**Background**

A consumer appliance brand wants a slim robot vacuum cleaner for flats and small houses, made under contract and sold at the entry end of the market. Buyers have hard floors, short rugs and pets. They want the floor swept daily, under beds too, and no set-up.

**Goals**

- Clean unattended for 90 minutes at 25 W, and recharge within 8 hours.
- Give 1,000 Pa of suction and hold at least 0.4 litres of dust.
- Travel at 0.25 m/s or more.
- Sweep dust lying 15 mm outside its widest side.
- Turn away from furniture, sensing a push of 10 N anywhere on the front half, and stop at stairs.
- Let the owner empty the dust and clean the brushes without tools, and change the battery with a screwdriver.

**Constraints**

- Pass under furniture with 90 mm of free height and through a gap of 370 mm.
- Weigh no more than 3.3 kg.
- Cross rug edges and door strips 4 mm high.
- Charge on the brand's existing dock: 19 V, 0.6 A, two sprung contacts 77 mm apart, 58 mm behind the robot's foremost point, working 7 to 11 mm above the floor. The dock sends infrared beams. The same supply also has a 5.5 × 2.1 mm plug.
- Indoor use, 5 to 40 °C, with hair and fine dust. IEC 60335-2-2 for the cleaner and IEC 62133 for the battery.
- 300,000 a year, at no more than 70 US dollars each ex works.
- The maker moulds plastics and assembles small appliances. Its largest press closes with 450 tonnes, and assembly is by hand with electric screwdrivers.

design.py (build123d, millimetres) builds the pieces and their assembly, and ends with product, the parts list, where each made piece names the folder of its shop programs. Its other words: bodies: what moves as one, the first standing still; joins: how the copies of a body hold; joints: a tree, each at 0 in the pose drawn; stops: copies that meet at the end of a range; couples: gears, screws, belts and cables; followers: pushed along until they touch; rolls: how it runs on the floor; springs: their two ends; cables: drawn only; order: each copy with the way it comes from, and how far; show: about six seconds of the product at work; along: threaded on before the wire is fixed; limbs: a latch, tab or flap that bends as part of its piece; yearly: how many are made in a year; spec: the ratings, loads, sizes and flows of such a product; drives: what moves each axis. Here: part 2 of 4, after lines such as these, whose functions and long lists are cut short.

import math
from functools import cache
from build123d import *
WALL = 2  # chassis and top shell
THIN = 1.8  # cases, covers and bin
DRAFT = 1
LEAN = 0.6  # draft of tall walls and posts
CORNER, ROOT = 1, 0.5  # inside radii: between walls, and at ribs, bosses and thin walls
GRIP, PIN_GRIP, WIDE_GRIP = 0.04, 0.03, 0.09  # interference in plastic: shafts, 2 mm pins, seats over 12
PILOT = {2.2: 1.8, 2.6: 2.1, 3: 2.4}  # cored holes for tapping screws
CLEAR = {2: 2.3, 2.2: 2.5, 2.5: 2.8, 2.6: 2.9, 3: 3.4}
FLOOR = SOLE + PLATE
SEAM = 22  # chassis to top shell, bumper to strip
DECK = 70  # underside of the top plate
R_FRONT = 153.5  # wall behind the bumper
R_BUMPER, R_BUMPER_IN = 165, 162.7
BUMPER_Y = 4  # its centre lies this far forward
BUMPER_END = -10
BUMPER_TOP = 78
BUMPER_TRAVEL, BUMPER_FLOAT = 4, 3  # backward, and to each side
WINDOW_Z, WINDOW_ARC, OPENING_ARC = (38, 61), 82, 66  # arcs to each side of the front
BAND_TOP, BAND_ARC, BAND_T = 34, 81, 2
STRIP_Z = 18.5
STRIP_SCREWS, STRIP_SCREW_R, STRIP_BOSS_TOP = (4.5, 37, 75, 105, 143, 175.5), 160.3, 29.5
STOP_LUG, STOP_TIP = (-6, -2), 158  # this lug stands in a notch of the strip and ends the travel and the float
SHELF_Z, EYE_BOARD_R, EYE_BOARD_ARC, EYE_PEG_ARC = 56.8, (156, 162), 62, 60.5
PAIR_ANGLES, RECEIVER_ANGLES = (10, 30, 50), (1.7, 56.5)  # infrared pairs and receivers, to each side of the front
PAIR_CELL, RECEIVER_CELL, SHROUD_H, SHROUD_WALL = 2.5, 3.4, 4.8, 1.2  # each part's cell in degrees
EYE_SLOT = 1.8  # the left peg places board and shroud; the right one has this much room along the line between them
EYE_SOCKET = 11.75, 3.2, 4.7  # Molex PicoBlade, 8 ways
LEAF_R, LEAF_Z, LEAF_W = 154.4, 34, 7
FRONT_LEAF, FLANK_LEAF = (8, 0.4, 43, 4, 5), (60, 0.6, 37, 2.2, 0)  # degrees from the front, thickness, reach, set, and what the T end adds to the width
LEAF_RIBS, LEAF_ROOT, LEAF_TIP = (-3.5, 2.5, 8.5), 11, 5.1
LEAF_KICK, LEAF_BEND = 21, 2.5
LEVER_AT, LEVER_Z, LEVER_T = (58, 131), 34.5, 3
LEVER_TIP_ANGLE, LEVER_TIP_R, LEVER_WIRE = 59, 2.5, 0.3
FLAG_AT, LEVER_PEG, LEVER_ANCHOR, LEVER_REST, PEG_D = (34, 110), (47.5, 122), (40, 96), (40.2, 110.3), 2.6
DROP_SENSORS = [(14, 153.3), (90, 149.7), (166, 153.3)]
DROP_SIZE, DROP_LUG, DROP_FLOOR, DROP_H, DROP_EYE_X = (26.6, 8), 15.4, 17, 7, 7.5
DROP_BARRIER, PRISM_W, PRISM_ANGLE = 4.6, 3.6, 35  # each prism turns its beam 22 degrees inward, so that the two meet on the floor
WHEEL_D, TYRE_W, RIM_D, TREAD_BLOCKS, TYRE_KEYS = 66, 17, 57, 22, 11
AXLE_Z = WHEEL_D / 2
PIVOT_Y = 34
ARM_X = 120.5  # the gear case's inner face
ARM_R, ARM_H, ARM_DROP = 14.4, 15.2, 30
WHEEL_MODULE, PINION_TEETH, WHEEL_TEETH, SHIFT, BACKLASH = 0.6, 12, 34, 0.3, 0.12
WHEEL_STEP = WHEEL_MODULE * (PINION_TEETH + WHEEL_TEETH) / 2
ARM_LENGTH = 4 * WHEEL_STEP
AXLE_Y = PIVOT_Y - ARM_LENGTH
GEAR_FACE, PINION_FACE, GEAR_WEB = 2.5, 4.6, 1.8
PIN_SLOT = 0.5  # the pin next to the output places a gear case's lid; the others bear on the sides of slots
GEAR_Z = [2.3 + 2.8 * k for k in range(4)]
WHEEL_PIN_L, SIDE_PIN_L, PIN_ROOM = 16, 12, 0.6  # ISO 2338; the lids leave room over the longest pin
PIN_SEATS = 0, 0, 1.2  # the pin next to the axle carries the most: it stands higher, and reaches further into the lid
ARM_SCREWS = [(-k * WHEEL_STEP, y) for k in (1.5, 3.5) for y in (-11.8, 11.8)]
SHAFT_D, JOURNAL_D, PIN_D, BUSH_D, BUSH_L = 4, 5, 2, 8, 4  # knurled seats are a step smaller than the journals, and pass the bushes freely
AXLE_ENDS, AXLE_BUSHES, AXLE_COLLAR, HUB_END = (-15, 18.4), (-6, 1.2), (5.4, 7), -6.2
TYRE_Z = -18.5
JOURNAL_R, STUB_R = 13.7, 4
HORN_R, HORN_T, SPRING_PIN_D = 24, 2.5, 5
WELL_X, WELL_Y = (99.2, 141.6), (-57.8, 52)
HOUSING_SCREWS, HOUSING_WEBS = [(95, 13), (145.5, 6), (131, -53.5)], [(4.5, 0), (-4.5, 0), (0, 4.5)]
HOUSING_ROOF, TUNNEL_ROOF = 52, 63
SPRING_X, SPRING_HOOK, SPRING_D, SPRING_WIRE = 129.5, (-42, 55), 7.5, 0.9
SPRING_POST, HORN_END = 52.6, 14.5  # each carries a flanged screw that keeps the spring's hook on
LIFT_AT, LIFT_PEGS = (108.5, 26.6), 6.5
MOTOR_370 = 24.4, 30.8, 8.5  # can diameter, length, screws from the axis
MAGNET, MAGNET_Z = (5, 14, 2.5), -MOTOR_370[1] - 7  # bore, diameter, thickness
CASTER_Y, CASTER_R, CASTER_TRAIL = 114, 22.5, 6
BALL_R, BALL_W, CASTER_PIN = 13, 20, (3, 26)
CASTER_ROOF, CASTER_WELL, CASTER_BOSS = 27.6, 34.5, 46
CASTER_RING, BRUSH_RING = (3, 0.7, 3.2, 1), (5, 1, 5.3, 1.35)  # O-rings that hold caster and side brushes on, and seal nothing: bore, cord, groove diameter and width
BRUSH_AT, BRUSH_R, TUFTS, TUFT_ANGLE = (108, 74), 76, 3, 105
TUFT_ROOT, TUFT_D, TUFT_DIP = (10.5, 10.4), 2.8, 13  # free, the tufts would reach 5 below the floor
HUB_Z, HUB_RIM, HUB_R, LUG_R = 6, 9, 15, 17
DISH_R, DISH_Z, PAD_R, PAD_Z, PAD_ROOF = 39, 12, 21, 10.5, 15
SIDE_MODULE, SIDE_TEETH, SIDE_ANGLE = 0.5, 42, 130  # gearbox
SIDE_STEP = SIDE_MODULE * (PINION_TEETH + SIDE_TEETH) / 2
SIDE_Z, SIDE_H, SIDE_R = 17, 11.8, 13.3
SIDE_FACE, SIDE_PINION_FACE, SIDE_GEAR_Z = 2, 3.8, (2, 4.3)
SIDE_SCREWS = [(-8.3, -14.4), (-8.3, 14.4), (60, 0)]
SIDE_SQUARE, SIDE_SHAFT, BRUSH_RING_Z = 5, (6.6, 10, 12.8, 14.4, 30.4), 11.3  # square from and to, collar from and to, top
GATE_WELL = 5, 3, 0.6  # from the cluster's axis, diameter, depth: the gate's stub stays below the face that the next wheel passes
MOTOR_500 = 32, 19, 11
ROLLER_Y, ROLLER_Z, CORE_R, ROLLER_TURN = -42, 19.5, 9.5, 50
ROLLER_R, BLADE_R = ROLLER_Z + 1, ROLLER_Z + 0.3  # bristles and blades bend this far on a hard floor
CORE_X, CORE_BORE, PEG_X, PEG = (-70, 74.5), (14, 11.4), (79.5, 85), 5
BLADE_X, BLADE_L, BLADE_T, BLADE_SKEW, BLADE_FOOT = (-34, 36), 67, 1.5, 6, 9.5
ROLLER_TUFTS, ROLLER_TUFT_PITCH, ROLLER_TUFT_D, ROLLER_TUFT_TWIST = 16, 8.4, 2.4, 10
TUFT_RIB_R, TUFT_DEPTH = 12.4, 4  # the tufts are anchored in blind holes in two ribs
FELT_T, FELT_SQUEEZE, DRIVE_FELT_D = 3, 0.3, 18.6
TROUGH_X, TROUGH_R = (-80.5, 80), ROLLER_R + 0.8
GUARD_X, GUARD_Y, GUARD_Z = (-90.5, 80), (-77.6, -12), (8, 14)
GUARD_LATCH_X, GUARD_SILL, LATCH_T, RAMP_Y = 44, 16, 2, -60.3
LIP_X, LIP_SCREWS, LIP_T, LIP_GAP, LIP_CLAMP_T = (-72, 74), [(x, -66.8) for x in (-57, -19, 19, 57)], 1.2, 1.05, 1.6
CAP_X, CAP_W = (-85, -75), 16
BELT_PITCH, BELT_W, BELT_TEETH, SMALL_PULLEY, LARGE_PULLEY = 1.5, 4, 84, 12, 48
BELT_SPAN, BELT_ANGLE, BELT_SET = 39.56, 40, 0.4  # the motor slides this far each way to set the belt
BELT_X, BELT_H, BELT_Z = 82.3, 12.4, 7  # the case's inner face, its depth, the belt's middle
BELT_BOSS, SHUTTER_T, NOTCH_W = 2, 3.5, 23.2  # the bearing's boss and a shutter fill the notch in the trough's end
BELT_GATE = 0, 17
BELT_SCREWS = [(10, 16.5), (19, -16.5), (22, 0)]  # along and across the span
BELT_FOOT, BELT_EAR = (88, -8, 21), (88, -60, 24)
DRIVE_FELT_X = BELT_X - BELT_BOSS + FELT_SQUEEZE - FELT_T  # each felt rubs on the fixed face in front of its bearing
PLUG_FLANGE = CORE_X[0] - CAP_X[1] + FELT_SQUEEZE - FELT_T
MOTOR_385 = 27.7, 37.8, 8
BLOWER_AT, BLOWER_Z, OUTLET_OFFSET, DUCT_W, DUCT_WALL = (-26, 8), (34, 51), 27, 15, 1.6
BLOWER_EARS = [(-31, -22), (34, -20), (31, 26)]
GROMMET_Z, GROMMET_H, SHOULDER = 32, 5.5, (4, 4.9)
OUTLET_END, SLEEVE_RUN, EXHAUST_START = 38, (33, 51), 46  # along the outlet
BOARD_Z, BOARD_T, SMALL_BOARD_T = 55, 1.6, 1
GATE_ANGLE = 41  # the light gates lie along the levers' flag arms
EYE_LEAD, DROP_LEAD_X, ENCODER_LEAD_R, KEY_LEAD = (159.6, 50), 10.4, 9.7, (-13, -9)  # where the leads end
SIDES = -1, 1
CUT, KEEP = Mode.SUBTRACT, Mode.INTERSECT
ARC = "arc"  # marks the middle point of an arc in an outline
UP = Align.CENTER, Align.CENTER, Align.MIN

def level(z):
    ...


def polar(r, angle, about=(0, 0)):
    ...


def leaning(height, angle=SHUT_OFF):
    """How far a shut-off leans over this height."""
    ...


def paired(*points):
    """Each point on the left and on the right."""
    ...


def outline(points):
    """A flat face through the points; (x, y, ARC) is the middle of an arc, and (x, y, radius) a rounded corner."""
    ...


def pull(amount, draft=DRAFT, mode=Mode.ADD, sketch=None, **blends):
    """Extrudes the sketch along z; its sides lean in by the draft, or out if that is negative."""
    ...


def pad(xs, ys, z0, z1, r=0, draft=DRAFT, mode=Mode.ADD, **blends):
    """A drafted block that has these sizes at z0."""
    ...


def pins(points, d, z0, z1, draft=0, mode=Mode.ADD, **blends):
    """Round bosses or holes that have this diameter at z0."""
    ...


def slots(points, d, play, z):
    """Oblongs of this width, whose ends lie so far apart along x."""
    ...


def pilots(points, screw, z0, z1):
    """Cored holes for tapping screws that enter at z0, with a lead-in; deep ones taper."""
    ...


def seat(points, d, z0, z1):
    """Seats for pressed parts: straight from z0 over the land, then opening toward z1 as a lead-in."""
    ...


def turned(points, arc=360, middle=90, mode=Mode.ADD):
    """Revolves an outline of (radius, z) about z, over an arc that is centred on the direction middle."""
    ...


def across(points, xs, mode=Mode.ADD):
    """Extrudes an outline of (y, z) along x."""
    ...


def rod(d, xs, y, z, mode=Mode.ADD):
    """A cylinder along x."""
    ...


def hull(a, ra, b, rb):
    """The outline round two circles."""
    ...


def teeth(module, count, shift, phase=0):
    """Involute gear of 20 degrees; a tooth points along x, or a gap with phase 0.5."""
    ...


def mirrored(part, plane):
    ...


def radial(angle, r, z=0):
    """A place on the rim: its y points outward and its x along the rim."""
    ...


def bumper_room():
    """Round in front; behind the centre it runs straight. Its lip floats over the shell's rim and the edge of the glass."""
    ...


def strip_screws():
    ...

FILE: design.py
def make_bumper():
    low, high = WINDOW_Z
    with BuildPart() as bumper:
        turned([(145.5, SEAM), (R_BUMPER, SEAM), (R_BUMPER - 0.5, 66.8), (R_BUMPER - 0.9, 67.2), (159.8, 73.9, ARC), (151, BUMPER_TOP), (146.8, BUMPER_TOP), (145.5, BUMPER_TOP - 1.2)])
        turned([(R_BUMPER - 1, SEAM), (R_BUMPER + BAND_T, SEAM), (R_BUMPER + BAND_T - 0.15, BAND_TOP - 1.5), (R_BUMPER - 1, BAND_TOP + 1)], 2 * BAND_ARC)  # rubbing band
        add(bumper_room(), mode=CUT)
        pad((-200, 200), (BUMPER_END - BUMPER_Y, 200), SEAM, 80, draft=LEAN, mode=KEEP)
        turned([(163.75, low + 0.2), (167, low - 0.5), (167, high + 0.5), (163.5, high - 0.2)], 2 * WINDOW_ARC, mode=CUT)
        turned([(160, low + 2.6), (165, low + 1.8), (165, high - 1.8), (160, high - 2.6)], 2 * OPENING_ARC, mode=CUT)
        pins(strip_screws(), 5, STRIP_BOSS_TOP, SEAM, LEAN)
        with Locations(*[radial(angle, STRIP_SCREW_R) for angle in STRIP_SCREWS]):
            pad((-2.2, 2.2), (0, 3), STRIP_BOSS_TOP, SEAM, draft=LEAN)
        pilots(strip_screws(), 2.2, SEAM, STRIP_BOSS_TOP - 1.2)
    return bumper.part


def make_bumper_window():
    low, high = WINDOW_Z
    with BuildPart() as window:
        turned([(163.75, low + 0.3), (R_BUMPER - 0.1, low + 0.15), (R_BUMPER - 0.35, high - 0.2), (163.55, high - 0.3), (163.55, SHELF_Z + 1)], 2 * WINDOW_ARC - 0.2)
        turned([(162.6, low + 2.6), (164, low + 2.4), (164, SHELF_Z + 1), (162.4, SHELF_Z + 1)], 2 * OPENING_ARC - 3)
        turned([(EYE_BOARD_R[0], SHELF_Z), (164, SHELF_Z), (164, SHELF_Z + 1.6), (EYE_BOARD_R[0], SHELF_Z + 1.5)], 2 * OPENING_ARC - 3)  # shelf for the sensor strip
        with Locations(radial(180 - EYE_LEAD[1], 0)):  # gap over the pins of the socket
            pad((-6, 6), (150, 161.8), SHELF_Z - 0.1, SHELF_Z + 2, draft=0, mode=CUT)
        pins(eye_pegs(), PIN_D - 0.1, SHELF_Z, SHELF_Z - 4, 0)
    return window.part


def eye_pegs():
    return [polar(sum(EYE_BOARD_R) / 2, 90 + s * EYE_PEG_ARC) for s in SIDES]


def make_eye_shroud():
    r, top, front = EYE_BOARD_R[0], SHELF_Z - SMALL_BOARD_T, 162.3
    low, (slotted, placing) = top - SHROUD_H, eye_pegs()
    walls = {90 + s * (angle + k * PAIR_CELL) for s in SIDES for angle in PAIR_ANGLES for k in (-1, 0, 1)} | {90 + s * (angle + k * RECEIVER_CELL / 2) for s in SIDES for angle in RECEIVER_ANGLES for k in SIDES}
    with BuildPart() as shroud:
        turned([(r, low), (front, low), (front - 0.02, low + SHROUD_WALL), (r + SHROUD_WALL + 0.1, low + SHROUD_WALL, SHROUD_WALL / 2), (r + SHROUD_WALL + 0.05, top), (r + 0.05, top)], 2 * EYE_BOARD_ARC)
        with Locations(*[radial(angle, 0) for angle in sorted(walls)]):
            pad((-SHROUD_WALL / 2, SHROUD_WALL / 2), (r + 0.5, front - 0.05), low + 0.5, top, draft=LEAN)
        pull(SHROUD_H - 0.5, sketch=slots([slotted], 4.2, EYE_SLOT, low + 0.5))
        pull(SHROUD_H, 0, CUT, slots([slotted], PIN_D, EYE_SLOT, low))
        pins([placing], 5, low + 0.5, top, DRAFT)
        pins([placing], PIN_D, low, top, 0, CUT)
        with Locations(radial(180 - EYE_LEAD[1], 0)):  # gap for the socket
            pad((-EYE_SOCKET[0] / 2 - 1, EYE_SOCKET[0] / 2 + 1), (r + 1.5, front + 1), low, top, draft=0, mode=CUT)
    return shroud.part


def make_bumper_strip():
    middle = Pos(Y=BUMPER_TRAVEL / 2 - BUMPER_Y)
    with BuildPart() as strip:
        turned([(140, STRIP_Z), (R_BUMPER - 2, STRIP_Z), (R_BUMPER - 0.1, STRIP_Z + 1.5), (R_BUMPER, SEAM), (140, SEAM)])
        pad((-200, 200), (BUMPER_END - BUMPER_Y, 200), SEAM, STRIP_Z, mode=KEEP)
        with BuildSketch(level(SEAM)):  # clear of the chassis over the whole travel and float
            with Locations((0, 1 - BUMPER_Y)):
                Circle(148.9 + BUMPER_FLOAT)
            with Locations(middle), Locations(*paired(BRUSH_AT)):
                Circle(PAD_R + BUMPER_FLOAT + 0.2)
            with Locations(*[middle * radial(*s) for s in DROP_SENSORS]):
                RectangleRounded(30.8 + 2 * BUMPER_FLOAT, 11.2 + 2 * BUMPER_FLOAT, 3)
            with Locations(middle * Pos(Y=sum(STOP_LUG) / 2)):  # notches for the stop lugs
                Rectangle(2 * (STOP_TIP + BUMPER_FLOAT), STOP_LUG[1] - STOP_LUG[0] + BUMPER_TRAVEL)
        pull(STRIP_Z - SEAM, -DRAFT, CUT)
        turned([(140, SEAM - 0.25), (R_FRONT + 3.5, SEAM - 0.25), (R_FRONT + 3.7, SEAM + 1), (140, SEAM + 1)], mode=CUT)
        pins(strip_screws(), CLEAR[2.2], SEAM, STRIP_Z, 0, CUT)
        pins(strip_screws(), 4.6, STRIP_Z, STRIP_Z + 1.7, 0, CUT)
    return strip.part


def leaf_line(sizes):
    """Flat root along x, a long arm that is set outward, and an end that is kicked up toward the bumper."""
    _, t, reach, lean, _ = sizes
    root = LEAF_ROOT, t / 2
    knee = polar(reach - LEAF_ROOT, lean, root)
    return (LEAF_RIBS[0] - 1.5, t / 2), root, knee, polar(LEAF_TIP, lean + LEAF_KICK, knee)


def leaf(sizes):
    t = sizes[1]
    with BuildPart() as spring:
        with BuildSketch(Plane.XZ):
            with BuildLine():
                FilletPolyline(*leaf_line(sizes), radius=LEAF_BEND + t / 2)
            trace(line_width=t)
        extrude(amount=8, both=True)
        extrude(leaf_plan(sizes, 10), 10, both=True, mode=KEEP)
    return spring.part


def make_leaf_spring():
    """Pushes the bumper forward."""
    return leaf(FRONT_LEAF)


def make_flank_spring():
    """Pushes the bumper back to the middle after a hit from the side."""
    return leaf(FLANK_LEAF)


def leaf_plan(sizes, tip=LEAF_TIP):
    _, _, reach, _, tee = sizes
    with BuildSketch() as plan:
        with Locations((LEAF_RIBS[0] - 1.5, 0)):
            Rectangle(reach + tip - LEAF_RIBS[0] + 1.5, LEAF_W, align=(Align.MIN, Align.CENTER))
        with Locations((reach - 3, 0)):
            Rectangle(tip + 3, LEAF_W + tee, align=(Align.MIN, Align.CENTER))
        with Locations(*[((a + b) / 2, 0) for a, b in zip(LEAF_RIBS, LEAF_RIBS[1:])]):  # ears between the ribs
            Rectangle(3.2, LEAF_W + 6)
        fillet(plan.vertices(), 0.3)
    return plan.sketch


def lever_tip():
    return polar(R_BUMPER_IN - 0.2 - LEVER_TIP_R, LEVER_TIP_ANGLE, (0, BUMPER_Y))


@cache
def make_right_bump_lever():
    tip, flag, peg = [(x - LEVER_AT[0], y - LEVER_AT[1]) for x, y in (lever_tip(), FLAG_AT, LEVER_PEG)]
    with BuildPart() as lever:
        with BuildSketch():
            Circle(4.6)
            add([hull((0, 0), 3.2, tip, LEVER_TIP_R), hull((0, 0), 3.2, flag, 2.2)])
            Circle(2.3, mode=CUT)
        extrude(amount=LEVER_T)
        pins([peg], PEG_D, LEVER_T, 9, DRAFT)
        with Locations(Pos(*flag) * Rot(0, 0, GATE_ANGLE)):  # the flag stands in the light gate until the bumper is pushed
            pad((-0.9, 0.9), (-2, 2), LEVER_T, BOARD_Z - LEVER_Z - 5, draft=LEAN)
    return lever.part


def make_left_bump_lever():
    return mirrored(make_right_bump_lever(), Plane.YZ)


def make_drop_lens():
    """A cup with a prism in its floor."""
    a, b, y = DROP_BARRIER / 2 + 0.15, DROP_SIZE[0] / 2, DROP_SIZE[1] / 2
    floor, rise = 1.1, PRISM_W * math.tan(math.radians(PRISM_ANGLE))
    with BuildPart() as lens:
        pad((a, b), (-y, y), 0, DROP_H, r=1.2, draft=LEAN)
        pad((a + 1.2, b - 1.2), (1.2 - y, y - 1.2), DROP_H, floor, r=0.6, draft=LEAN, mode=CUT)
        with BuildSketch(Plane.XZ):
            Polygon((a + 0.6, floor), (DROP_EYE_X + PRISM_W / 2, floor), (DROP_EYE_X - PRISM_W / 2, floor + rise), (a + 0.6, floor + rise), align=None)
        extrude(amount=y - 0.6, both=True)
    return lens.part


# Wheel modules. The arm's origin is its pivot; its z points outboard and its x forward.

def arm_place(s):
    return Pos(s * ARM_X, PIVOT_Y, AXLE_Z) * Plane.YZ.location * Rot(0 if s > 0 else 180, 0, 0)


GEAR_PINS = [(-k * WHEEL_STEP, 0) for k in (1, 2, 3)]
AXLE = -ARM_LENGTH, 0
HORN_TIP = polar(HORN_R, 90 - ARM_DROP)


@cache
def make_right_wheel_arm():
    sleeve_end = WELL_X[0] - 0.2 - ARM_X
    with BuildPart() as arm:
        pull(ARM_H, LEAN, sketch=hull((0, 0), ARM_R, AXLE, ARM_R))
        with BuildSketch():  # horn for the spring
            add(hull((0, 0), 9, HORN_TIP, 3.2))
        pull(4.5)
        pull(THIN - ARM_H, LEAN, CUT, hull((0, 0), ARM_R - 1.75, AXLE, ARM_R - 1.75).moved(Pos(Z=ARM_H)), ease=(THIN, CORNER))
        pins([HORN_TIP], SPRING_PIN_D + 0.2, 4.5, HORN_END, LEAN)
        pins([(0, 0)], 2 * ARM_R, 0, sleeve_end + 2.3, 0.8)  # motor sleeve, which is also the inner pivot
        pins([(0, 0)], 2 * JOURNAL_R, sleeve_end + 2.3, sleeve_end, DRAFT)
        with Locations(Rot(0, 0, -ARM_DROP)):  # finger for the lift switch
            pad((-HORN_T / 2, HORN_T / 2), (ARM_R - 1, HORN_R), 0, -9, draft=LEAN)
        pins([(0, 0)], MOTOR_370[0] + 0.15, 0, sleeve_end, -LEAN, CUT, ease=(0, CORNER - 0.2))
        pins(ARM_SCREWS, 4.6, ARM_H, 1, -LEAN)
        for point, z in zip(GEAR_PINS, GEAR_Z):
            pins([point], 4.6, z - 0.1, 1, -DRAFT)
        pins([AXLE], BUSH_D + 4, AXLE_BUSHES[1] + BUSH_L, 1, -DRAFT)
        pins([AXLE], BUSH_D + 4.2, 0, AXLE_BUSHES[0], DRAFT, foot=(0, CORNER))  # carries the inner bush into the wheel, close to the tyre's middle
        seat([AXLE], BUSH_D - GRIP, AXLE_BUSHES[0] + BUSH_L, AXLE_BUSHES[0])
        seat([AXLE], BUSH_D - GRIP, AXLE_BUSHES[1], AXLE_BUSHES[1] + BUSH_L)
        pins([AXLE], JOURNAL_D + 0.5, *AXLE_BUSHES, -DRAFT, CUT)  # the web between the bushes takes the thrust both ways
        pins(GEAR_PINS[1:2], 4.6, 0, -1, 30)  # blind holes shut the pins in
        for point, z in zip(GEAR_PINS, PIN_SEATS):
            pins([point], PIN_D - PIN_GRIP, z, ARM_H, 0, CUT)
        pins(GEAR_PINS[2:], PIN_D + 0.3, PIN_SEATS[2] + GEAR_Z[1] - 0.6, GEAR_Z[2], -DRAFT, CUT)
        pins([(0, 0)], 6.5, 0, 3, 0, CUT)
        pins([(0, s * MOTOR_370[2]) for s in SIDES], 3.2, 0, 3, 0, CUT)
        pilots(ARM_SCREWS, 2.2, ARM_H, 5.5)
        pilots([HORN_TIP], 2.2, HORN_END, 3)
    return arm.part


def make_left_wheel_arm():
    return mirrored(make_right_wheel_arm(), Plane.XZ)


def make_arm_lid():
    """One lid serves both arms."""
    shoulder = WELL_X[1] - THIN - 0.3 - ARM_X - ARM_H
    depth = WHEEL_PIN_L + PIN_ROOM - ARM_H
    with BuildPart() as lid:
        pull(THIN, sketch=hull((0, 0), ARM_R - 0.16, AXLE, ARM_R - 0.16))
        with BuildSketch():  # lapped joint
            add(hull((0, 0), ARM_R - 1.85, AXLE, ARM_R - 1.85))
            add(hull((0, 0), ARM_R - 2.9, AXLE, ARM_R - 2.9), mode=CUT)
            with Locations(*ARM_SCREWS):
                Rectangle(6, 6, mode=CUT)
        extrude(amount=-1.2)
        for point, z in zip(GEAR_PINS[:2], GEAR_Z):
            pins([point], 4.4, z + GEAR_FACE + PINION_FACE + 0.2 - ARM_H, 0, -DRAFT)
        pins([(0, 0)], 11, THIN, shoulder, DRAFT)
        pins([(0, 0)], 2 * STUB_R, shoulder, shoulder + 2.1)
        pins([AXLE], 8, THIN, THIN + 1.6, 10)
        pins([(0, 0)], 4.6, 0, shoulder + 0.5, DRAFT, CUT)
        pins([AXLE], SHAFT_D + 0.12, 0, THIN + 2, 0, CUT)  # steadies the axle's end
        pins([AXLE], SHAFT_D + 0.6, 0, 0.3, 45, CUT)
        pins(GEAR_PINS[:2], 4.6, THIN, THIN + 0.5, 30)
        pins(GEAR_PINS[2:], 4.6, THIN, THIN + 1.6, 10)
        pins(GEAR_PINS[2:], PIN_D + 0.05, depth + PIN_SEATS[2], -7, 0, CUT)
        pull(-8, 0, CUT, slots(GEAR_PINS[:2], PIN_D + 0.05, PIN_SLOT, depth))
        pins(ARM_SCREWS, CLEAR[2.2], 0, THIN, 0, CUT)
    return lid.part


def gear(module, count, face, bore):
    """A plain pinion, or with more teeth a wheel; pressed on its shaft."""
    small = count == PINION_TEETH
    with BuildPart() as wheel:
        extrude(teeth(module, count, SHIFT if small else -SHIFT, 0 if small else 0.5), face)
        if not small:
            turned([(4, face), (4.1, GEAR_WEB), (module * count / 2 - 2.6, GEAR_WEB), (module * count / 2 - 2.5, face)], mode=CUT)
        pins([(0, 0)], bore - GRIP, 0, face, 0, CUT)
        pins([(0, 0)], bore + 0.5, 0, 0.3, 45, CUT)
    return wheel.part


def cluster(module, count, face, pinion_face):
    """A wheel with the next stage's pinion; it runs on a steel pin."""
    with BuildPart() as both:
        extrude(teeth(module, count, -SHIFT, 0.5), face)
        extrude(teeth(module, PINION_TEETH, SHIFT).moved(Pos(Z=face)), pinion_face)
        pins([(0, 0)], PIN_D + 0.12, 0, face + pinion_face, 0, CUT)
        pins([(0, 0)], PIN_D + 0.7, 0, 0.3, 45, CUT)
    return both.part


def make_wheel_pinion():
    return gear(WHEEL_MODULE, PINION_TEETH, PINION_FACE, PIN_D)


def make_wheel_cluster():
    return cluster(WHEEL_MODULE, WHEEL_TEETH, GEAR_FACE, PINION_FACE)


def make_axle_gear():
    return gear(WHEEL_MODULE, WHEEL_TEETH, PINION_FACE - 0.3, SHAFT_D)


def axle_profile():
    """Seat of the hub, journal, collar, and the seat of the gear, whose end runs in the lid."""
    r, j, (a, b), (c, d) = SHAFT_D / 2, JOURNAL_D / 2, AXLE_ENDS, AXLE_COLLAR
    return [(0, a), (r - 0.4, a), (r, a + 0.4), (r, HUB_END), (j - 0.2, HUB_END), (j, HUB_END + 0.2), (j, c), (3.5, c), (3.7, c + 0.2), (3.7, d - 0.2), (3.5, d), (j, d), (j, GEAR_Z[3]),
            (r, GEAR_Z[3]), (r, b - 0.3), (r - 0.3, b), (0, b)]


def make_wheel_axle():
    with BuildPart() as axle:
        turned(axle_profile())
    return axle.part


def make_wheel_hub():
    """z = 0 is its closed inboard face."""
    r, end = RIM_D / 2, HUB_END - TYRE_Z
    with BuildPart() as hub:
        turned([(0, 0), (r - 5, 0), (r - 4.5, 0.5), (r - 3, 0.5), (r - 2.5, 0), (r + 1, 0), (r + 1, 1.2), (r + 0.08, 1.2), (r - 0.08, TYRE_W - 0.6), (r - 0.6, TYRE_W), (r - 1.7, TYRE_W), (r - 1.9, WALL, CORNER),
                (4.2, WALL, CORNER), (4, end), (0, end)])
        with PolarLocations(0, 6):
            pad((3.2, r - 1), (-0.7, 0.7), WALL, end - 0.7, draft=LEAN, foot=(WALL, ROOT))
        with PolarLocations(0, TYRE_KEYS):  # keys drive the tyre
            pad((r - 1, r + 0.95), (-1.3, 1.3), 1.2, TYRE_W - 0.8, draft=LEAN)
        pins([(0, 0)], SHAFT_D - GRIP, end, AXLE_ENDS[0] - TYRE_Z, 0, CUT)
        pins([(0, 0)], SHAFT_D + 0.4, end, end - 0.4, 30, CUT)
    return hub.part


def make_encoder_hub():
    """It takes the press on the motor's tail; the brittle magnet is glued on, against its flange."""
    r, bore = MAGNET[0] / 2, (PIN_D - PIN_GRIP) / 2
    with BuildPart() as hub:
        turned([(bore, -1), (4, -1), (4, 0), (r, 0), (r, MAGNET[2] + 0.4), (r - 0.3, MAGNET[2] + 0.7), (bore + 0.3, MAGNET[2] + 0.7), (bore, MAGNET[2] + 0.4)])
    return hub.part


def make_tyre():
    """Two rows of staggered blocks on a band that is stretched over the hub."""
    r, half = WHEEL_D / 2, (TYRE_W - 1.2) / 2
    with BuildPart() as tyre:
        for row in SIDES:
            points = []
            for k in range(TREAD_BLOCKS):
                step = 360 / TREAD_BLOCKS
                at = 90 + (k + (row + 1) / 4) * step
                points += [polar(r - 1.8, at - 0.36 * step), polar(r, at - 0.3 * step), (*polar(r, at), ARC), polar(r, at + 0.3 * step), polar(r - 1.8, at + 0.36 * step)]
            extrude(outline(points), row * half, dir=(0, 0, 1))
        turned([(RIM_D / 2 - 0.2, -half), (r - 1, -half), (r + 0.5, 1.5 - half), (r + 0.5, half - 1.5), (r - 1, half), (RIM_D / 2 - 0.2, half)], mode=KEEP)
        with PolarLocations(RIM_D / 2, TYRE_KEYS):
            Box(1.7, 2.4, TYRE_W, mode=CUT)
    return tyre.part


def housing_body(inset):
    """Hump over the wheel, step for the lift switch, and the tunnel for arm and spring."""
    x0, x1, front, r = WELL_X[0] + inset, WELL_X[1] - inset, WELL_Y[1] - inset, AXLE_Y - WELL_Y[0] - inset
    with BuildPart() as hump:
        step = HOUSING_ROOF - inset
        meet = math.degrees(math.asin((step - AXLE_Z) / r))
        across([(AXLE_Y - r, AXLE_Z), (AXLE_Y, AXLE_Z + r, ARC), polar(r, meet, (AXLE_Y, AXLE_Z)), (60, step), (60, AXLE_Z)], (90, 130))
        pad((x0, ARM_X + 2.8 - inset), (-70, front), AXLE_Z, 72, draft=LEAN, mode=KEEP)
        if inset:
            fillet([edge for edge in hump.edges() if edge.center().Z > AXLE_Z + 1 and (edge.center().X < x0 + 1 or edge.center().X > ARM_X or edge.center().Y > front - 1)], CORNER)
    with BuildPart() as body:
        pad((ARM_X - 2.4 + inset, x1), (-49 + inset, front), AXLE_Z, TUNNEL_ROOF - inset, r=3 - inset, draft=LEAN)
        fillet(body.faces().sort_by(Axis.Z)[-1].edges(), CORNER - 0.1 if inset else 2)
        add(hump.part)
    return body.part


def finger_window():
    low, high, (back, front) = HOUSING_ROOF - 4, TUNNEL_ROOF + 1, (PIVOT_Y - 2.3, WELL_Y[1] - 2.4)
    with BuildPart() as window:
        across([(back, low), (front, low), (front - leaning(high - low), high), (back + leaning(high - low), high)], (ARM_X - 10, ARM_X - 0.1))
    return window.part


def pivot_notches():
    with BuildPart() as notches:
        rod(2 * JOURNAL_R + 0.4, (WELL_X[0] - 2, WELL_X[0] + 4), PIVOT_Y, AXLE_Z - 0.01)
        rod(2 * STUB_R + 0.4, (WELL_X[1] - 4, WELL_X[1] + 2), PIVOT_Y, AXLE_Z - 0.01)
    return notches.part


@cache
def make_right_wheel_housing():
    with BuildPart() as housing:
        add(housing_body(0))
        with BuildSketch(level(AXLE_Z)):
            for (x, y), (dx, dy) in zip(HOUSING_SCREWS, HOUSING_WEBS):
                add(hull((x, y), 3.2, (x + dx, y + dy), 3.2))
        pull(WALL)
        add(housing_body(THIN), mode=CUT)
        for y in (AXLE_Y, AXLE_Y + 7, AXLE_Y + 14):  # the arm's upper stop
            pad((ARM_X + ARM_H - 1.7, WELL_X[1] - 1.5), (y - 1.2, y + 1.2), AXLE_Z + ARM_R - 0.14, TUNNEL_ROOF - 1, draft=-LEAN)
        add([finger_window(), pivot_notches()], mode=CUT)
        for x in (SPRING_X - 6, SPRING_X + 7.5):  # guides for the leads that pass over it
            pad((x - 0.7, x + 0.7), (-3, 3), TUNNEL_ROOF - 0.5, DECK - 0.6, draft=LEAN)
        pins([(LIFT_AT[0] + s * LIFT_PEGS / 2, LIFT_AT[1]) for s in SIDES], PIN_D - 0.1, HOUSING_ROOF, HOUSING_ROOF + 4.5)
        pins(HOUSING_SCREWS, CLEAR[2.6], AXLE_Z, AXLE_Z + WALL, 0, CUT)
    return housing.part


def make_left_wheel_housing():
    return mirrored(make_right_wheel_housing(), Plane.YZ)


def spring_tube(d, wire, length):
    with BuildPart() as spring:
        Cylinder(d / 2, length, align=UP)
        Cylinder(d / 2 - wire, length, align=UP, mode=CUT)
    return spring.part


def spring_ends(a, b, hook_a, hook_b):
    """The ends of a spring that is hooked round two pegs."""
    way = (Vector(b) - Vector(a)).normalized()
    return Vector(a) + way * hook_a, Vector(b) - way * hook_b


def spring_place(a, b):
    return Plane(a, z_dir=b - a).location


def wheel_spring_ends(s):
    """Its hooks bear on the far sides of the horn's pin and of the screw's shoulder."""
    hooks = [-(peg + SPRING_WIRE) / 2 for peg in (SPRING_PIN_D + 0.1, SHOULDER[0])]
    return spring_ends((s * SPRING_X, PIVOT_Y + HORN_TIP[0], AXLE_Z + HORN_TIP[1]), (s * SPRING_X, *SPRING_HOOK), *hooks)


def lever_spring_ends(s):
    return spring_ends(*[(s * x, y, LEVER_Z + LEVER_T + 2.6) for x, y in (LEVER_PEG, LEVER_ANCHOR)], PEG_D / 2, PEG_D / 2)


def make_wheel_spring():
    a, b = wheel_spring_ends(1)
    return spring_tube(SPRING_D, SPRING_WIRE, (b - a).length)


def make_lever_spring():
    a, b = lever_spring_ends(1)
    return spring_tube(4, LEVER_WIRE, (b - a).length)


# Caster; its origin is on the floor under the swivel

def caster_pocket(grow):
    with BuildSketch() as plan:
        with Locations((0, -CASTER_TRAIL)):
            Circle(BALL_R + 1 + grow)
            Rectangle(BALL_W + 1 + 2 * grow, 40, mode=KEEP)
        fillet(plan.vertices(), 2 + grow)
    return plan.sketch


CASTER_DOME = [(0, 7), (12, 8.1, ARC), (CASTER_R - 1.5, 10.6), (CASTER_R - 0.3, 12), (CASTER_R, 24)]


def make_caster_cup():
    r = CASTER_R
    with BuildPart() as pocket:
        pull(CASTER_ROOF + THIN - 7, LEAN, sketch=caster_pocket(THIN + 0.2).moved(Pos(Z=7)))
        turned([(0, 6), (0, 8.75), (12, 9.85, ARC), (26, 14.75), (26, 6)])  # the dome, just under its inside
        fillet([edge for edge in pocket.edges(Select.NEW) if edge.center().Z > 8], CORNER - 0.1)
        turned([(0, 7.8), (12, 8.9, ARC), (r - 1.2, 11.8), (r - 1.2, 40), (0, 40)], mode=KEEP)
    with BuildPart() as cup:
        turned([*CASTER_DOME, (r - 1.7, 24), (r - 2, 12.4, CORNER), (12, 9.9, ARC), (0, 8.8)])
        add(pocket.part)
        with Locations(*paired((BALL_W / 2 + 5.4, -CASTER_TRAIL))):  # windows beside the roller
            pad((-2.2, 2.2), (-4, 4), 13, 6, r=1, mode=CUT)
        pins([(0, 0)], 8, CASTER_WELL - 0.02, CASTER_ROOF, -DRAFT, foot=(CASTER_ROOF + THIN, CORNER))
        pull(CASTER_ROOF - 6, LEAN, CUT, caster_pocket(0.2).moved(Pos(Z=6)), ease=(CASTER_ROOF, CORNER))
        pins([(0, 0)], SHAFT_D - GRIP, CASTER_ROOF - 1, CASTER_WELL, 0, CUT)
        rod(CASTER_PIN[0] - GRIP, (-15, 15), -CASTER_TRAIL, BALL_R, CUT)
        for s in SIDES:
            rod(CASTER_PIN[0] + 0.6, (s * CASTER_PIN[1] / 2, s * 30), -CASTER_TRAIL, BALL_R, CUT)
    return cup.part


def make_caster_roller_half():
    """Two of these, welded rim to rim, make the hollow roller."""
    h, bore = BALL_W / 2, CASTER_PIN[0] / 2 + 0.1
    edge, inner = math.sqrt(BALL_R ** 2 - h ** 2), BALL_R - THIN
    with BuildPart() as half:
        turned([(bore + 0.15, 0), (3.2, 0), (3.4, h - THIN), (math.sqrt(inner ** 2 - (h - THIN) ** 2), h - THIN), (*polar(inner, 24), ARC), (inner, 0),
                (BALL_R, 0), (*polar(BALL_R, 24), ARC), (edge, h), (3.6, h), (3.4, h + 0.2), (bore, h + 0.2)])
    return half.part


CASTER_RING_Z = CASTER_BOSS + 0.6  # the ring stands clear of the boss, so that the caster swivels freely


def ring_groove(r, sizes, z):
    *_, d, width = sizes
    return [(r, z - width / 2), (d / 2, z - width / 2), (d / 2, z + width / 2), (r, z + width / 2)]


def stem_profile(groove=True):
    r, top = SHAFT_D / 2, CASTER_BOSS
    neck = ring_groove(r, CASTER_RING, CASTER_RING_Z) if groove else []
    return [(0, CASTER_ROOF - 1.2), (2.9, CASTER_ROOF - 1.2), (3.2, CASTER_ROOF - 0.9), (3.2, CASTER_ROOF), (r, CASTER_ROOF), *neck, (r, top + 3.1), (r - 0.4, top + 3.5), (0, top + 3.5)]


def make_caster_stem():
    with BuildPart() as stem:
        turned(stem_profile())
    return stem.part


# Side brushes

SIDE_PINS = [(SIDE_STEP, 0), (2 * SIDE_STEP, 0)]
SIDE_MOTOR = 3 * SIDE_STEP, 0


def side_plan(grow):
    with BuildSketch() as plan:
        add([hull((0, 0), SIDE_R + grow, SIDE_PINS[1], SIDE_R + grow), hull(SIDE_PINS[1], 7.5 + grow, SIDE_MOTOR, 7.5 + grow)])
    return plan.sketch


def side_ears():
    with BuildSketch() as plan:
        add([hull(point, 3.2, root, 3.6) for point, root in zip(SIDE_SCREWS, ((-5, -9), (-5, 9), (45, 0)))])
    return plan.sketch


def make_side_case():
    with BuildPart() as case:
        pull(-SIDE_H, LEAN, sketch=side_plan(0).moved(Pos(Z=SIDE_H)))
        pull(-THIN, 0, sketch=side_ears().moved(Pos(Z=SIDE_H)))
        pull(1.6 - SIDE_H, LEAN, CUT, side_plan(-1.5).moved(Pos(Z=SIDE_H)), ease=(1.6, CORNER - 0.2))
        pins([(0, 0)], 11.8, 0, -3.2, DRAFT, foot=(0, CORNER - 0.2))
        for point, z in zip(SIDE_PINS, SIDE_GEAR_Z):
            pins([point], 4.2, z - 0.1, 1, -DRAFT)
        pins([(0, 0)], BUSH_D - GRIP, -4, 2, 0, CUT)
        pins(SIDE_PINS, 4.2, 0, -1, 30)
        pins(SIDE_PINS, PIN_D - PIN_GRIP, 0, SIDE_H, 0, CUT)
        pins(SIDE_SCREWS, CLEAR[2.6], SIDE_H, 0, 0, CUT)
    return case.part

def make_side_lid():
    depth = SIDE_PIN_L + PIN_ROOM - SIDE_H
    with BuildPart() as lid:
        with BuildSketch():
            add([side_plan(0), side_ears()])
            with Locations(SIDE_MOTOR):
                Circle(14.5)
        extrude(amount=THIN)
        for point, z in zip(SIDE_PINS, SIDE_GEAR_Z):
            pins([point], 4.2, z + SIDE_FACE + SIDE_PINION_FACE + 0.2 - SIDE_H, 0, -DRAFT)
        pins([(0, 0)], 7, -3, 0, -DRAFT)
        pins([(0, 0)], SHAFT_D + 0.2, THIN, -4, 0, CUT)
        pins(SIDE_PINS[:1], PIN_D + 0.05, depth, -5, 0, CUT)
        pull(-5.4, 0, CUT, slots(SIDE_PINS[1:], PIN_D + 0.05, PIN_SLOT, depth))
        pins([SIDE_MOTOR], 6.5, THIN, 0, 0, CUT)
        pins([(SIDE_MOTOR[0], s * MOTOR_500[2]) for s in SIDES], CLEAR[2], THIN, 0, 0, CUT)
        pins(SIDE_SCREWS, CLEAR[2.6], THIN, 0, 0, CUT)
    return lid.part


def make_side_pinion():
    return gear(SIDE_MODULE, PINION_TEETH, SIDE_PINION_FACE, PIN_D)


def make_side_cluster():
    r, d, depth = GATE_WELL
    with BuildPart() as both:
        add(cluster(SIDE_MODULE, SIDE_TEETH, SIDE_FACE, SIDE_PINION_FACE))
        pins([(r, 0)], d, 0, depth, 20, CUT)
    return both.part


def make_side_gear():
    return gear(SIDE_MODULE, SIDE_TEETH, SIDE_PINION_FACE - 0.3, SHAFT_D)


def side_shaft_profile(groove=True):
    r, j, (end, _, a, b, top), seat_z = SHAFT_D / 2, JOURNAL_D / 2, SIDE_SHAFT, SIDE_Z + SIDE_GEAR_Z[0] - 0.2
    neck = ring_groove(3.25, BRUSH_RING, BRUSH_RING_Z) if groove else []
    return [(0, end), (2.4, end), (3.25, end + 0.5), *neck, (3.25, a), (3.6, a), (3.6, b), (j, b), (j, seat_z - 0.2), (j - 0.2, seat_z), (r, seat_z), (r, top - 0.4), (r - 0.4, top), (0, top)]


def make_side_shaft():
    with BuildPart() as shaft:
        turned(side_shaft_profile())
        with BuildSketch(level(SIDE_SHAFT[0])):
            Circle(5)
            Rectangle(SIDE_SQUARE, SIDE_SQUARE, mode=CUT)
        extrude(amount=SIDE_SHAFT[1] - SIDE_SHAFT[0], mode=CUT)
    return shaft.part


def tuft_place(k):
    """A tuft of the side brush: its z points outward and down, and its x to the floor."""
    return Rot(0, 0, k * 360 / TUFTS) * Pos(TUFT_ROOT[0], 0, TUFT_ROOT[1]) * Rot(0, 90 + TUFT_DIP, 0)


def brush_hub_blank():
    square, (end, low, top, _, _) = [s * (SIDE_SQUARE + 0.15) / 2 for s in SIDES], SIDE_SHAFT
    with BuildPart() as hub:
        turned([(0, end), (5.5, end), (6.2, HUB_Z), (8.5, HUB_Z), (12.2, HUB_Z + 0.8, ARC), (HUB_R, HUB_RIM), (HUB_R - 0.1, 12), (HUB_R - 1.5, 12), (HUB_R - 1.6, HUB_RIM + 0.5), (11.3, HUB_Z + 2.1, ARC),
                (8.4, HUB_Z + 1.6), (5.1, end + 1.6), (5, top), (0, top)])  # a dome that rides over the edges of rugs
        with PolarLocations(0, TUFTS):
            pad((9, LUG_R), (-2.6, 2.6), HUB_RIM, top - 0.2)
            pad((9, LUG_R), (-2.6, 2.6), HUB_RIM, HUB_Z + 0.5)
        pad(square, square, end, low, r=0.9, draft=-LEAN, mode=CUT)
        pins([(0, 0)], BRUSH_RING[2] + 1.45 * BRUSH_RING[1], low - 0.1, top, 0, CUT)  # squeezes the ring by a quarter
        pins([(0, 0)], BRUSH_RING[2] + 2 * BRUSH_RING[1], top, top - 0.6, 30, CUT)
    return hub.part


def make_brush_hub():
    with BuildPart() as hub:
        add(brush_hub_blank())
        with Locations(*[tuft_place(k) for k in range(TUFTS)]):
            Cylinder(TUFT_D / 2, 10, align=UP, mode=CUT)
    return hub.part


def make_side_tuft():
    """Straight when free; its strands lie bent on the floor."""
    length, stem, dip = BRUSH_R - TUFT_ROOT[0], 12, math.radians(TUFT_DIP)
    bend = (length * math.sin(dip) - TUFT_ROOT[1] + 1.1) / math.cos(dip)
    radius = (length - stem) ** 2 / (2 * bend)
    with BuildPart() as tuft:
        Cylinder(TUFT_D / 2 - 0.03, stem + 2, align=UP)
        for k in range(-2, 3):
            strand = Solid.revolve(Face(Wire.make_circle(0.75 - 0.02 * k)), math.degrees((length - stem) / radius), Axis((-radius, 0, 0), (0, -1, 0)))
            add(Pos(0.35 * (-1) ** k, 0.3 * k, stem) * Rot(-1.7 * k, 0, 0) * strand)
    return tuft.part


# Roller, guard and belt drive. The roller's origin is on its axis, which lies along x.

def blade_places():
    """Two chevrons of rubber blades, on opposite sides of the core."""
    return [Rot(turn, 0, 0) * Pos(x, 0, 0) * Rot(0, 0, s * BLADE_SKEW) for turn in (0, 180) for s, x in zip(SIDES, BLADE_X)]


def tuft_rows():
    """The two rows lie opposite, and half a pitch apart along the core, so that they sweep its whole width."""
    return [Pos(X=1 + s * ROLLER_TUFT_PITCH / 4) * Rot(180 + s * 90, 0, 0) for s in SIDES]


def roller_tuft_places():
    """Two chevrons of bristle tufts between the blades; each place's z points outward."""
    middle = (ROLLER_TUFTS - 1) / 2
    return [row * Pos(X=(k - middle) * ROLLER_TUFT_PITCH) * Rot(ROLLER_TUFT_TWIST * (1 - 2 * abs(k - middle) / middle), 0, 0) for row in tuft_rows() for k in range(ROLLER_TUFTS)]


def tuft_rib():
    """A chevron of solid plastic under one row."""
    half, edge = (ROLLER_TUFTS - 1) * ROLLER_TUFT_PITCH / 2, ROLLER_TUFT_D / 2 + 1
    side = TUFT_RIB_R * math.sin(math.radians(ROLLER_TUFT_TWIST)) - 0.3
    right = [(0, -side - edge), (half + edge, side - edge), (half + edge, side + edge), (0, edge - side)]
    with BuildPart() as rib:
        pull(TUFT_RIB_R, 0, sketch=outline(right + [(-x, y) for x, y in right[2:0:-1]]))
        along_x([(-half - edge, 0), (-half - edge + 0.4, TUFT_RIB_R), (half + edge - 0.4, TUFT_RIB_R), (half + edge, 0)], KEEP)
    return rib.part


def along_x(points, mode=Mode.ADD):
    """Revolves an outline of (x, radius) about x."""
    revolve(outline(points), Axis.X, mode=mode)


def core_bore():
    with BuildPart() as bore:
        a, b = CORE_X
        along_x([(a - 1, 0), (a - 1, CORE_BORE[0] / 2), (a + 3, CORE_BORE[0] / 2), (b + 0.8, CORE_BORE[1] / 2 - 0.1), (b + 0.8, 3.6), (PEG_X[0] - 2, 3.5), (PEG_X[0] - 2, 1.1), (PEG_X[1] - 1.5, 1), (PEG_X[1] - 1.5, 0)])
    return bore.part


def roller_core_blank():
    a, b = CORE_X
    with BuildPart() as core:
        along_x([(a, 0), (a, CORE_R), (b - 2, CORE_R), (b - 1.8, 11.5), (b - 0.2, 11.5), (b, 9), (DRIVE_FELT_X - 0.1, 9), (DRIVE_FELT_X, 5.4), (PEG_X[0] - 0.1, 5.4), (PEG_X[0], 0)])
        with Locations(*tuft_rows()):
            add(tuft_rib())
        with BuildSketch(Plane.YZ.offset(PEG_X[0] - 1)):
            Rectangle(PEG, PEG, rotation=45)
        extrude(amount=PEG_X[1] - PEG_X[0] + 1)
        chamfer(core.faces().sort_by(Axis.X)[-1].edges(), 0.6)
        with Locations(*blade_places()):
            pad((-BLADE_L / 2 - 1.2, BLADE_L / 2 + 1.2), (-2.1, 2.1), 5, BLADE_FOOT + 2.8)
            pad((-BLADE_L / 2, BLADE_L / 2), (-BLADE_T / 2, BLADE_T / 2), BLADE_FOOT, 14, draft=0, mode=CUT)
        add(core_bore(), mode=CUT)
    return core.part


def make_roller_core():
    with BuildPart() as core:
        add(roller_core_blank())
        with Locations(*[p * Pos(Z=TUFT_RIB_R - TUFT_DEPTH) for p in roller_tuft_places()]):
            Cylinder(ROLLER_TUFT_D / 2, 7, align=UP, mode=CUT)
    return core.part


def make_roller_blade():
    """Flat; its edge follows the roller's circle when it is set askew."""
    end = math.sqrt(BLADE_R ** 2 - (BLADE_L / 2 * math.sin(math.radians(BLADE_SKEW)) + BLADE_T / 2) ** 2)
    with BuildPart() as blade:
        extrude(outline([(-BLADE_L / 2, BLADE_FOOT), (BLADE_L / 2, BLADE_FOOT), (BLADE_L / 2, end), (0, BLADE_R - 0.1, ARC), (-BLADE_L / 2, end)]), BLADE_T)
    return blade.part


def make_roller_tuft():
    with BuildPart() as tuft:
        r, root = ROLLER_TUFT_D / 2 + GRIP, TUFT_RIB_R - TUFT_DEPTH
        turned([(0, root), (r, root), (r, TUFT_RIB_R + 0.3), (2.4, ROLLER_R - 0.1), (0, ROLLER_R)])
    return tuft.part


def make_roller_plug():
    """Closes the core's idle end; z points to the bearing."""
    r = (CORE_BORE[0] + WIDE_GRIP) / 2
    with BuildPart() as plug:
        turned([(r - 1.6, -3), (r - 0.3, -3), (r, -2.6), (r, 0), (11.5, 0), (11.5, PLUG_FLANGE), (3, PLUG_FLANGE), (2.8, 5.5), (SHAFT_D / 2 + 0.01, 5.5), (SHAFT_D / 2 + 0.01, 9.3), (1.7, 9.7), (0, 9.7), (0, 4), (1, 4), (1.1, 0), (r - 1.7, 0)])
    return plug.part


def make_roller_cap():
    """Holds the idle bearing; z = 0 faces the roller."""
    h, length = CAP_W / 2, CAP_X[1] - CAP_X[0]
    with BuildPart() as cap:
        pad((-h, h), (-h, h), length, 0, r=3, draft=LEAN)
        pins([(0, 0)], 9 - GRIP, 0, 4.5, 0, CUT)
        pins([(0, 0)], 6.5, 4.5, 5.3, 0, CUT)
        pad((1.6 - h, h - 1.6), (1.6 - h, h - 1.6), length, 6.8, r=1.4, mode=CUT)
    return cap.part


def felt_washer(d, bore):
    with BuildPart() as washer:
        with BuildSketch():
            Circle(d / 2)
            Circle(bore / 2, mode=CUT)
        extrude(amount=FELT_T)
    return washer.part


def make_idle_felt():
    return felt_washer(14, 5.6)


def make_drive_felt():
    return felt_washer(DRIVE_FELT_D, 10.4)


def guard_ramp(inset):
    """The ramp up to the throat, hollow from below."""
    with BuildPart() as ramp:
        across([(RAMP_Y - inset, GUARD_Z[0] - inset), (RAMP_Y - 0.3 - inset, 10 - inset / 3), (-68.6 - inset / 8, 22 - 1.7 * inset, inset / 3), (-71.8 + inset, 22 - 1.7 * inset, inset / 3), (-72.1 + inset, GUARD_Z[0] - inset)], (-80, 80))
        pad((LIP_X[0] + inset, LIP_X[1] - inset), (-80, -50), 5, 25, mode=KEEP)
    return ramp.part


GUARD_PLAN = (GUARD_X[0] + 0.2, GUARD_X[1] - 0.4), (GUARD_Y[0] + 0.3, GUARD_Y[1] - 0.15)


def make_roller_guard():
    ((x0, x1), (y0, y1)), (low, top) = GUARD_PLAN, GUARD_Z
    with BuildPart() as bosses:
        pins(LIP_SCREWS, 4.4, low, 22, -DRAFT)
        add(guard_ramp(0.8), mode=KEEP)
    with BuildPart() as guard:
        pad((x0, x1), (y0, y1), top, low, r=1.8)
        chamfer(guard.faces().sort_by(Axis.Z)[0].edges(), 1)
        pad((x0 + 1.5, x1 - 1.5), (y0 + 1.5, y1 - 1.5), top, low + THIN, r=1, mode=CUT, ease=(low + THIN, CORNER - 0.2))
        pad((CORE_X[0] - 4.5, CORE_X[1] + 1), (RAMP_Y, -23.4), low + 3, low, r=0.5, mode=CUT)  # suction opening
        rod(DRIVE_FELT_D + 0.5, (x1 - 3, x1 + 1), ROLLER_Y, ROLLER_Z, CUT)
        add(guard_ramp(0))
        add(guard_ramp(1.6), mode=CUT)
        add(bosses.part)
        pilots(LIP_SCREWS, 2.2, low, 15.5)
        pad((CAP_X[0], CAP_X[1] - 2), (ROLLER_Y - 5, ROLLER_Y + 5), low + 1, ROLLER_Z - CAP_W / 2)  # seat and back stop of the end cap
        pad((CAP_X[0] - 1.9, CAP_X[0] - 0.1), (ROLLER_Y - 5, ROLLER_Y + 5), low + 1, ROLLER_Z, draft=LEAN)
        for s in SIDES:
            x = s * GUARD_LATCH_X
            # 22 mm of the rear wall are cut free as a latch; a fingertip pushes its tab forward
            pad((x - s * 5.5, x + s * 18), (y0 + 1, y0 + LATCH_T), top, low + 1, draft=-DRAFT)
            pad((x - s * 6.6, x + s * 17), (y0 + LATCH_T + 0.15, y0 + LATCH_T + 1.8), low - 1, low + THIN + 1, draft=0, mode=CUT)
            pad((x - s * 6.6, x - s * 5), (y0 - 1, y0 + LATCH_T + 1.8), low, top + 1, draft=-DRAFT, mode=CUT)
            across([(y0 + 0.9, low - 1.5), (y0 + 0.2, low + 1), (y0, top), (y0, GUARD_SILL + 0.1), (y0 - 1, GUARD_SILL + 0.1), (y0 - 1, GUARD_SILL + 0.5), (y0 + 0.2, GUARD_SILL + 2.3), (y0 + 1.3, GUARD_SILL + 2.3),
                    (y0 + LATCH_T, top), (y0 + LATCH_T, low), (y0 + LATCH_T - 0.05, low - 1.5)], (x - 4, x + 4))
            for fence in (x - s * 9, x + s * 20):  # the edge of a sill meets these, not the tab
                pad((fence - 0.9, fence + 0.9), (y0 + 0.1, y0 + 4.8), low + 1.2, low - 2)
            pad((x - 7, x + 7), (y1 - 1, y1 + 1.8), FLOOR + 0.1, top, draft=0)  # tab
    return guard.part


LIP_SECTION = [(-72, GUARD_Z[0]), (RAMP_Y, GUARD_Z[0]), (RAMP_Y + 6.8, 0.7), (RAMP_Y + 6.1, 0.05), (RAMP_Y - 0.6, GUARD_Z[0] - LIP_T), (-72, GUARD_Z[0] - LIP_T)]


def make_guard_lip():
    with BuildPart() as lip:
        across(LIP_SECTION, LIP_X)
        pins(LIP_SCREWS, 4.5, GUARD_Z[0], GUARD_Z[0] - 2, 0, CUT)
    return lip.part


def make_lip_clamp():
    top = GUARD_Z[0] - LIP_GAP
    with BuildPart() as clamp:
        pad(LIP_X, (-72, RAMP_Y - 1.5), top, top - LIP_CLAMP_T, r=2, draft=10)
        pins(LIP_SCREWS, 4.4, top, GUARD_Z[0])  # collars take the screws' load past the rubber
        pins(LIP_SCREWS, 2.4, GUARD_Z[0], top - 2, 0, CUT)
        pins(LIP_SCREWS, 4.4, top - LIP_CLAMP_T, top - LIP_CLAMP_T + 1.1, 45, CUT)
    return clamp.part


# The belt case's origin is on the roller's axis; its z points outboard and its x along the span.
BELT_PLACE = Pos(BELT_X, ROLLER_Y, ROLLER_Z) * Plane.YZ.location * Rot(0, 0, BELT_ANGLE)
BELT_MOTOR = BELT_SPAN, 0
BELT_LINE = 0.25  # the cords lie this far outside the pulley


def pulley_teeth(count):
    r, half = count * BELT_PITCH / (2 * math.pi) - BELT_LINE, 360 / count * 0.31
    points = []
    for k in range(count):
        at = k * 360 / count
        points += [polar(r, at - half), (*polar(r - 0.6, at), ARC), polar(r, at + half)]
    return outline(points)


def belt_plan(grow):
    return hull((0, 0), 13 + grow, BELT_MOTOR, 15 + grow)


def belt_ears():
    """Two screw lugs, and the swelling over the large pulley."""
    return [hull((0, 1.6), 12.8, (0, 0.6), 12.6), *[hull(point, 2.6, (point[0], point[1] * 0.75), 2.6) for point in BELT_SCREWS[:2]]]


def in_belt_case():
    """Takes the product's y and z as the case's x and y."""
    return Rot(0, 0, -BELT_ANGLE) * Pos(-ROLLER_Y, -ROLLER_Z)


def belt_mount_holes():
    """The pilot hole of the foot and the clear hole of the ear."""
    back = BELT_PLACE.inverse()
    return [Solid.make_cylinder(d / 2, h, Plane((x, y, z))).moved(back) for d, h, (x, y, z) in ((PILOT[2.6], 7.5, BELT_FOOT), (CLEAR[2.6], 2.4, BELT_EAR))]


def make_belt_case():
    with BuildPart() as case:
        pull(BELT_H, LEAN, sketch=belt_plan(0))
        for ear in belt_ears():
            pull(BELT_H, LEAN, sketch=ear)
        with Locations(in_belt_case()):
            pad((BELT_FOOT[1] - 2.6, BELT_FOOT[1] + 2.6), (BELT_FOOT[2], BELT_FOOT[2] + 11), 0, 8.6, draft=LEAN)
            pad((BELT_EAR[1] - 3.2, ROLLER_Y - 12), (BELT_EAR[2], BELT_EAR[2] + 2.4), 0, 9, draft=LEAN)
        pull(WALL - BELT_H, LEAN, CUT, belt_plan(-1.6).moved(Pos(Z=BELT_H)), ease=(WALL, CORNER - 0.2))
        pins([(0, 0)], 25.2, WALL, BELT_H, -LEAN, CUT)
        pad((-20, 4), (-20, 10), WALL, BELT_H, draft=-LEAN, mode=CUT)  # the chassis closes this end
        pins([(0, 0)], NOTCH_W - 0.3, 0, -BELT_BOSS, DRAFT)
        with Locations(in_belt_case() * Pos(ROLLER_Y, ROLLER_Z)):  # the shutter closes the trough
            w, roof = NOTCH_W / 2 - 0.2, TROUGH_R + THIN
            pull(-BELT_BOSS, sketch=outline([(-w, 1), (w, 1), (w + leaning(roof), roof), (-w - leaning(roof), roof)]))
            hood = [(w - 0.8, TROUGH_R), (w - 0.8, 14), (w - 0.1 + leaning(14), 14), (w - 0.1 + leaning(roof), roof - 0.2)]  # it carries on the trough's roof
            pull(1 - SHUTTER_T, sketch=outline(hood + [(-x, y) for x, y in hood[::-1]]).moved(Pos(Z=-1)))
            pins([BELT_GATE], 2.6, -SHUTTER_T, -1, -DRAFT)  # land for the gate
        pins([(0, 0)], 22.4, WALL, 3.4, DRAFT, foot=(WALL, ROOT))
        pins([BELT_SCREWS[2]], 4.8, BELT_H, 1, -LEAN)
        seat([(0, 0)], 19 - WIDE_GRIP, -1, 4)  # seat of a 6800 bearing
        pins([(0, 0)], 15.5, -BELT_BOSS, 0, 0, CUT)
        for y, d in ((0, 10.1), *[(s * MOTOR_385[2], CLEAR[2.5]) for s in SIDES]):
            extrude(hull((BELT_SPAN - BELT_SET, y), d / 2, (BELT_SPAN + BELT_SET, y), d / 2), 3, mode=CUT)
        pilots(BELT_SCREWS, 2.2, BELT_H, 3)
        add(belt_mount_holes(), mode=CUT)
    return case.part


def make_belt_lid():
    with BuildPart() as lid:
        with BuildSketch():
            add([belt_plan(-0.13), *belt_ears()])
        extrude(amount=THIN)
        pins([(0, 0)], 12.4, 0, -1.6, DRAFT)
        pins([(0, 0)], 12.4, THIN, 3.9, DRAFT)
        seat([(0, 0)], 9 - GRIP, 2.4, -1.6)  # seat of a 684 bearing
        pins([(0, 0)], 6.5, 2.4, 2.8, 0, CUT)
        pins(BELT_SCREWS, CLEAR[2.2], 0, THIN, 0, CUT)
    return lid.part


def make_motor_pulley():
    with BuildPart() as pulley:
        pins([(0, 0)], 7.4, 0, 0.9)
        extrude(pulley_teeth(SMALL_PULLEY).moved(Pos(Z=0.9)), BELT_W + 1.2)
        pins([(0, 0)], 2.3 - GRIP, 0, 8, 0, CUT)
    return pulley.part


def make_roller_pulley():
    """Toothed rim, a journal with the roller's square socket, and a stub for the outer bearing."""
    low, high = BELT_Z - BELT_W / 2 - 0.4, BELT_Z + BELT_W / 2 + 0.3
    with BuildPart() as pulley:
        extrude(pulley_teeth(LARGE_PULLEY).moved(Pos(Z=low)), high - low)
        pins([(0, 0)], 24.4, high, high + 1)
        pins([(0, 0)], 12.4, 4, low)
        pins([(0, 0)], 10.02, -2, 4)
        turned([(4, high + 1), (4.1, low + 2), (9, low + 2), (9.1, high + 1)], mode=CUT)
        pins([(0, 0)], 5.4, high, BELT_H - 1.6)
        pins([(0, 0)], SHAFT_D + 0.02, high, BELT_H + 2.4)
        with Locations(Rot(0, 0, 45 + ROLLER_TURN - BELT_ANGLE)):
            pad((-PEG / 2 - 0.1, PEG / 2 + 0.1), (-PEG / 2 - 0.1, PEG / 2 + 0.1), -2, PEG_X[1] - BELT_X + 0.5, draft=0, mode=CUT)
        pins([(0, 0)], 3, 3, high - 1, DRAFT, CUT)
    return pulley.part


def make_belt():
    r0, r1 = [n * BELT_PITCH / (2 * math.pi) for n in (LARGE_PULLEY, SMALL_PULLEY)]
    lean = math.asin((r0 - r1) / BELT_SPAN)
    run, wrap = BELT_SPAN * math.cos(lean), r1 * (math.pi - 2 * lean)

    def point(s, out):
        """A point at s along the loop from the large pulley's far side, and out from the cords."""
        length = 2 * run + wrap + r0 * (math.pi + 2 * lean)
        s = s * length / BELT_TEETH % length
        side, s = (1, s) if s < length / 2 else (-1, length - s)
        along = min(max(s - r0 * (math.pi / 2 + lean), 0), run)
        if s < r0 * (math.pi / 2 + lean) + run:
            angle = math.pi - (s - along) / r0
            return (r0 + out) * math.cos(angle) + along * math.cos(lean), side * ((r0 + out) * math.sin(angle) - along * math.sin(lean))
        angle = (length / 2 - s) / r1
        return BELT_SPAN + (r1 + out) * math.cos(angle), side * (r1 + out) * math.sin(angle)

    with BuildPart() as belt:
        with BuildSketch():
            add(hull((0, 0), r0 + 0.35, BELT_MOTOR, r1 + 0.35))
            add(outline([point(k + u, -BELT_LINE - h) for k in range(BELT_TEETH) for u, h in ((-0.24, 0), (-0.1, 0.45), (0.1, 0.45), (0.24, 0))]), mode=CUT)
        extrude(amount=BELT_W / 2, both=True)
    return belt.part


# Blower and ducts

def volute(inset):
    """The spiral with its straight outlet, about the blower's axis."""
    def mouth(side, run):
        return polar(run, 225, polar(OUTLET_OFFSET + side * (DUCT_W / 2 - inset), 135))

    spiral = [(*polar(r - inset, angle), *mark) for r, angle, mark in ((27.3, 230, [ARC]), (28.3, 280, []), (29.7, 330, [ARC]), (31.2, 20, []), (32.9, 80, [ARC]))]
    return outline([mouth(-1, 18 - 3.5 * inset), *spiral, mouth(1, 0), mouth(1, OUTLET_END + inset), mouth(-1, OUTLET_END + inset)])


def make_blower():
    """Volute with the motor's stator and driver under it; z = 0 is the volute's underside."""
    h = BLOWER_Z[1] - BLOWER_Z[0]
    with BuildPart() as blower:
        extrude(volute(0), h)
        with BuildSketch():
            add([hull((x, y), 5.2, (0.7 * x, 0.7 * y), 6) for x, y in BLOWER_EARS])
        extrude(amount=1.5)
        extrude(volute(1.5).moved(Pos(Z=1.5)), h - 3, mode=CUT)
        pins([(0, 0)], 32, 0, -13)
        pins([(0, 0)], 3.04, 2, -11, 0, CUT)
        pins([(0, 0)], 24, h, h - 2, 0, CUT)
        pins(BLOWER_EARS, 6, 0, 1.5, 0, CUT)
    return blower.part
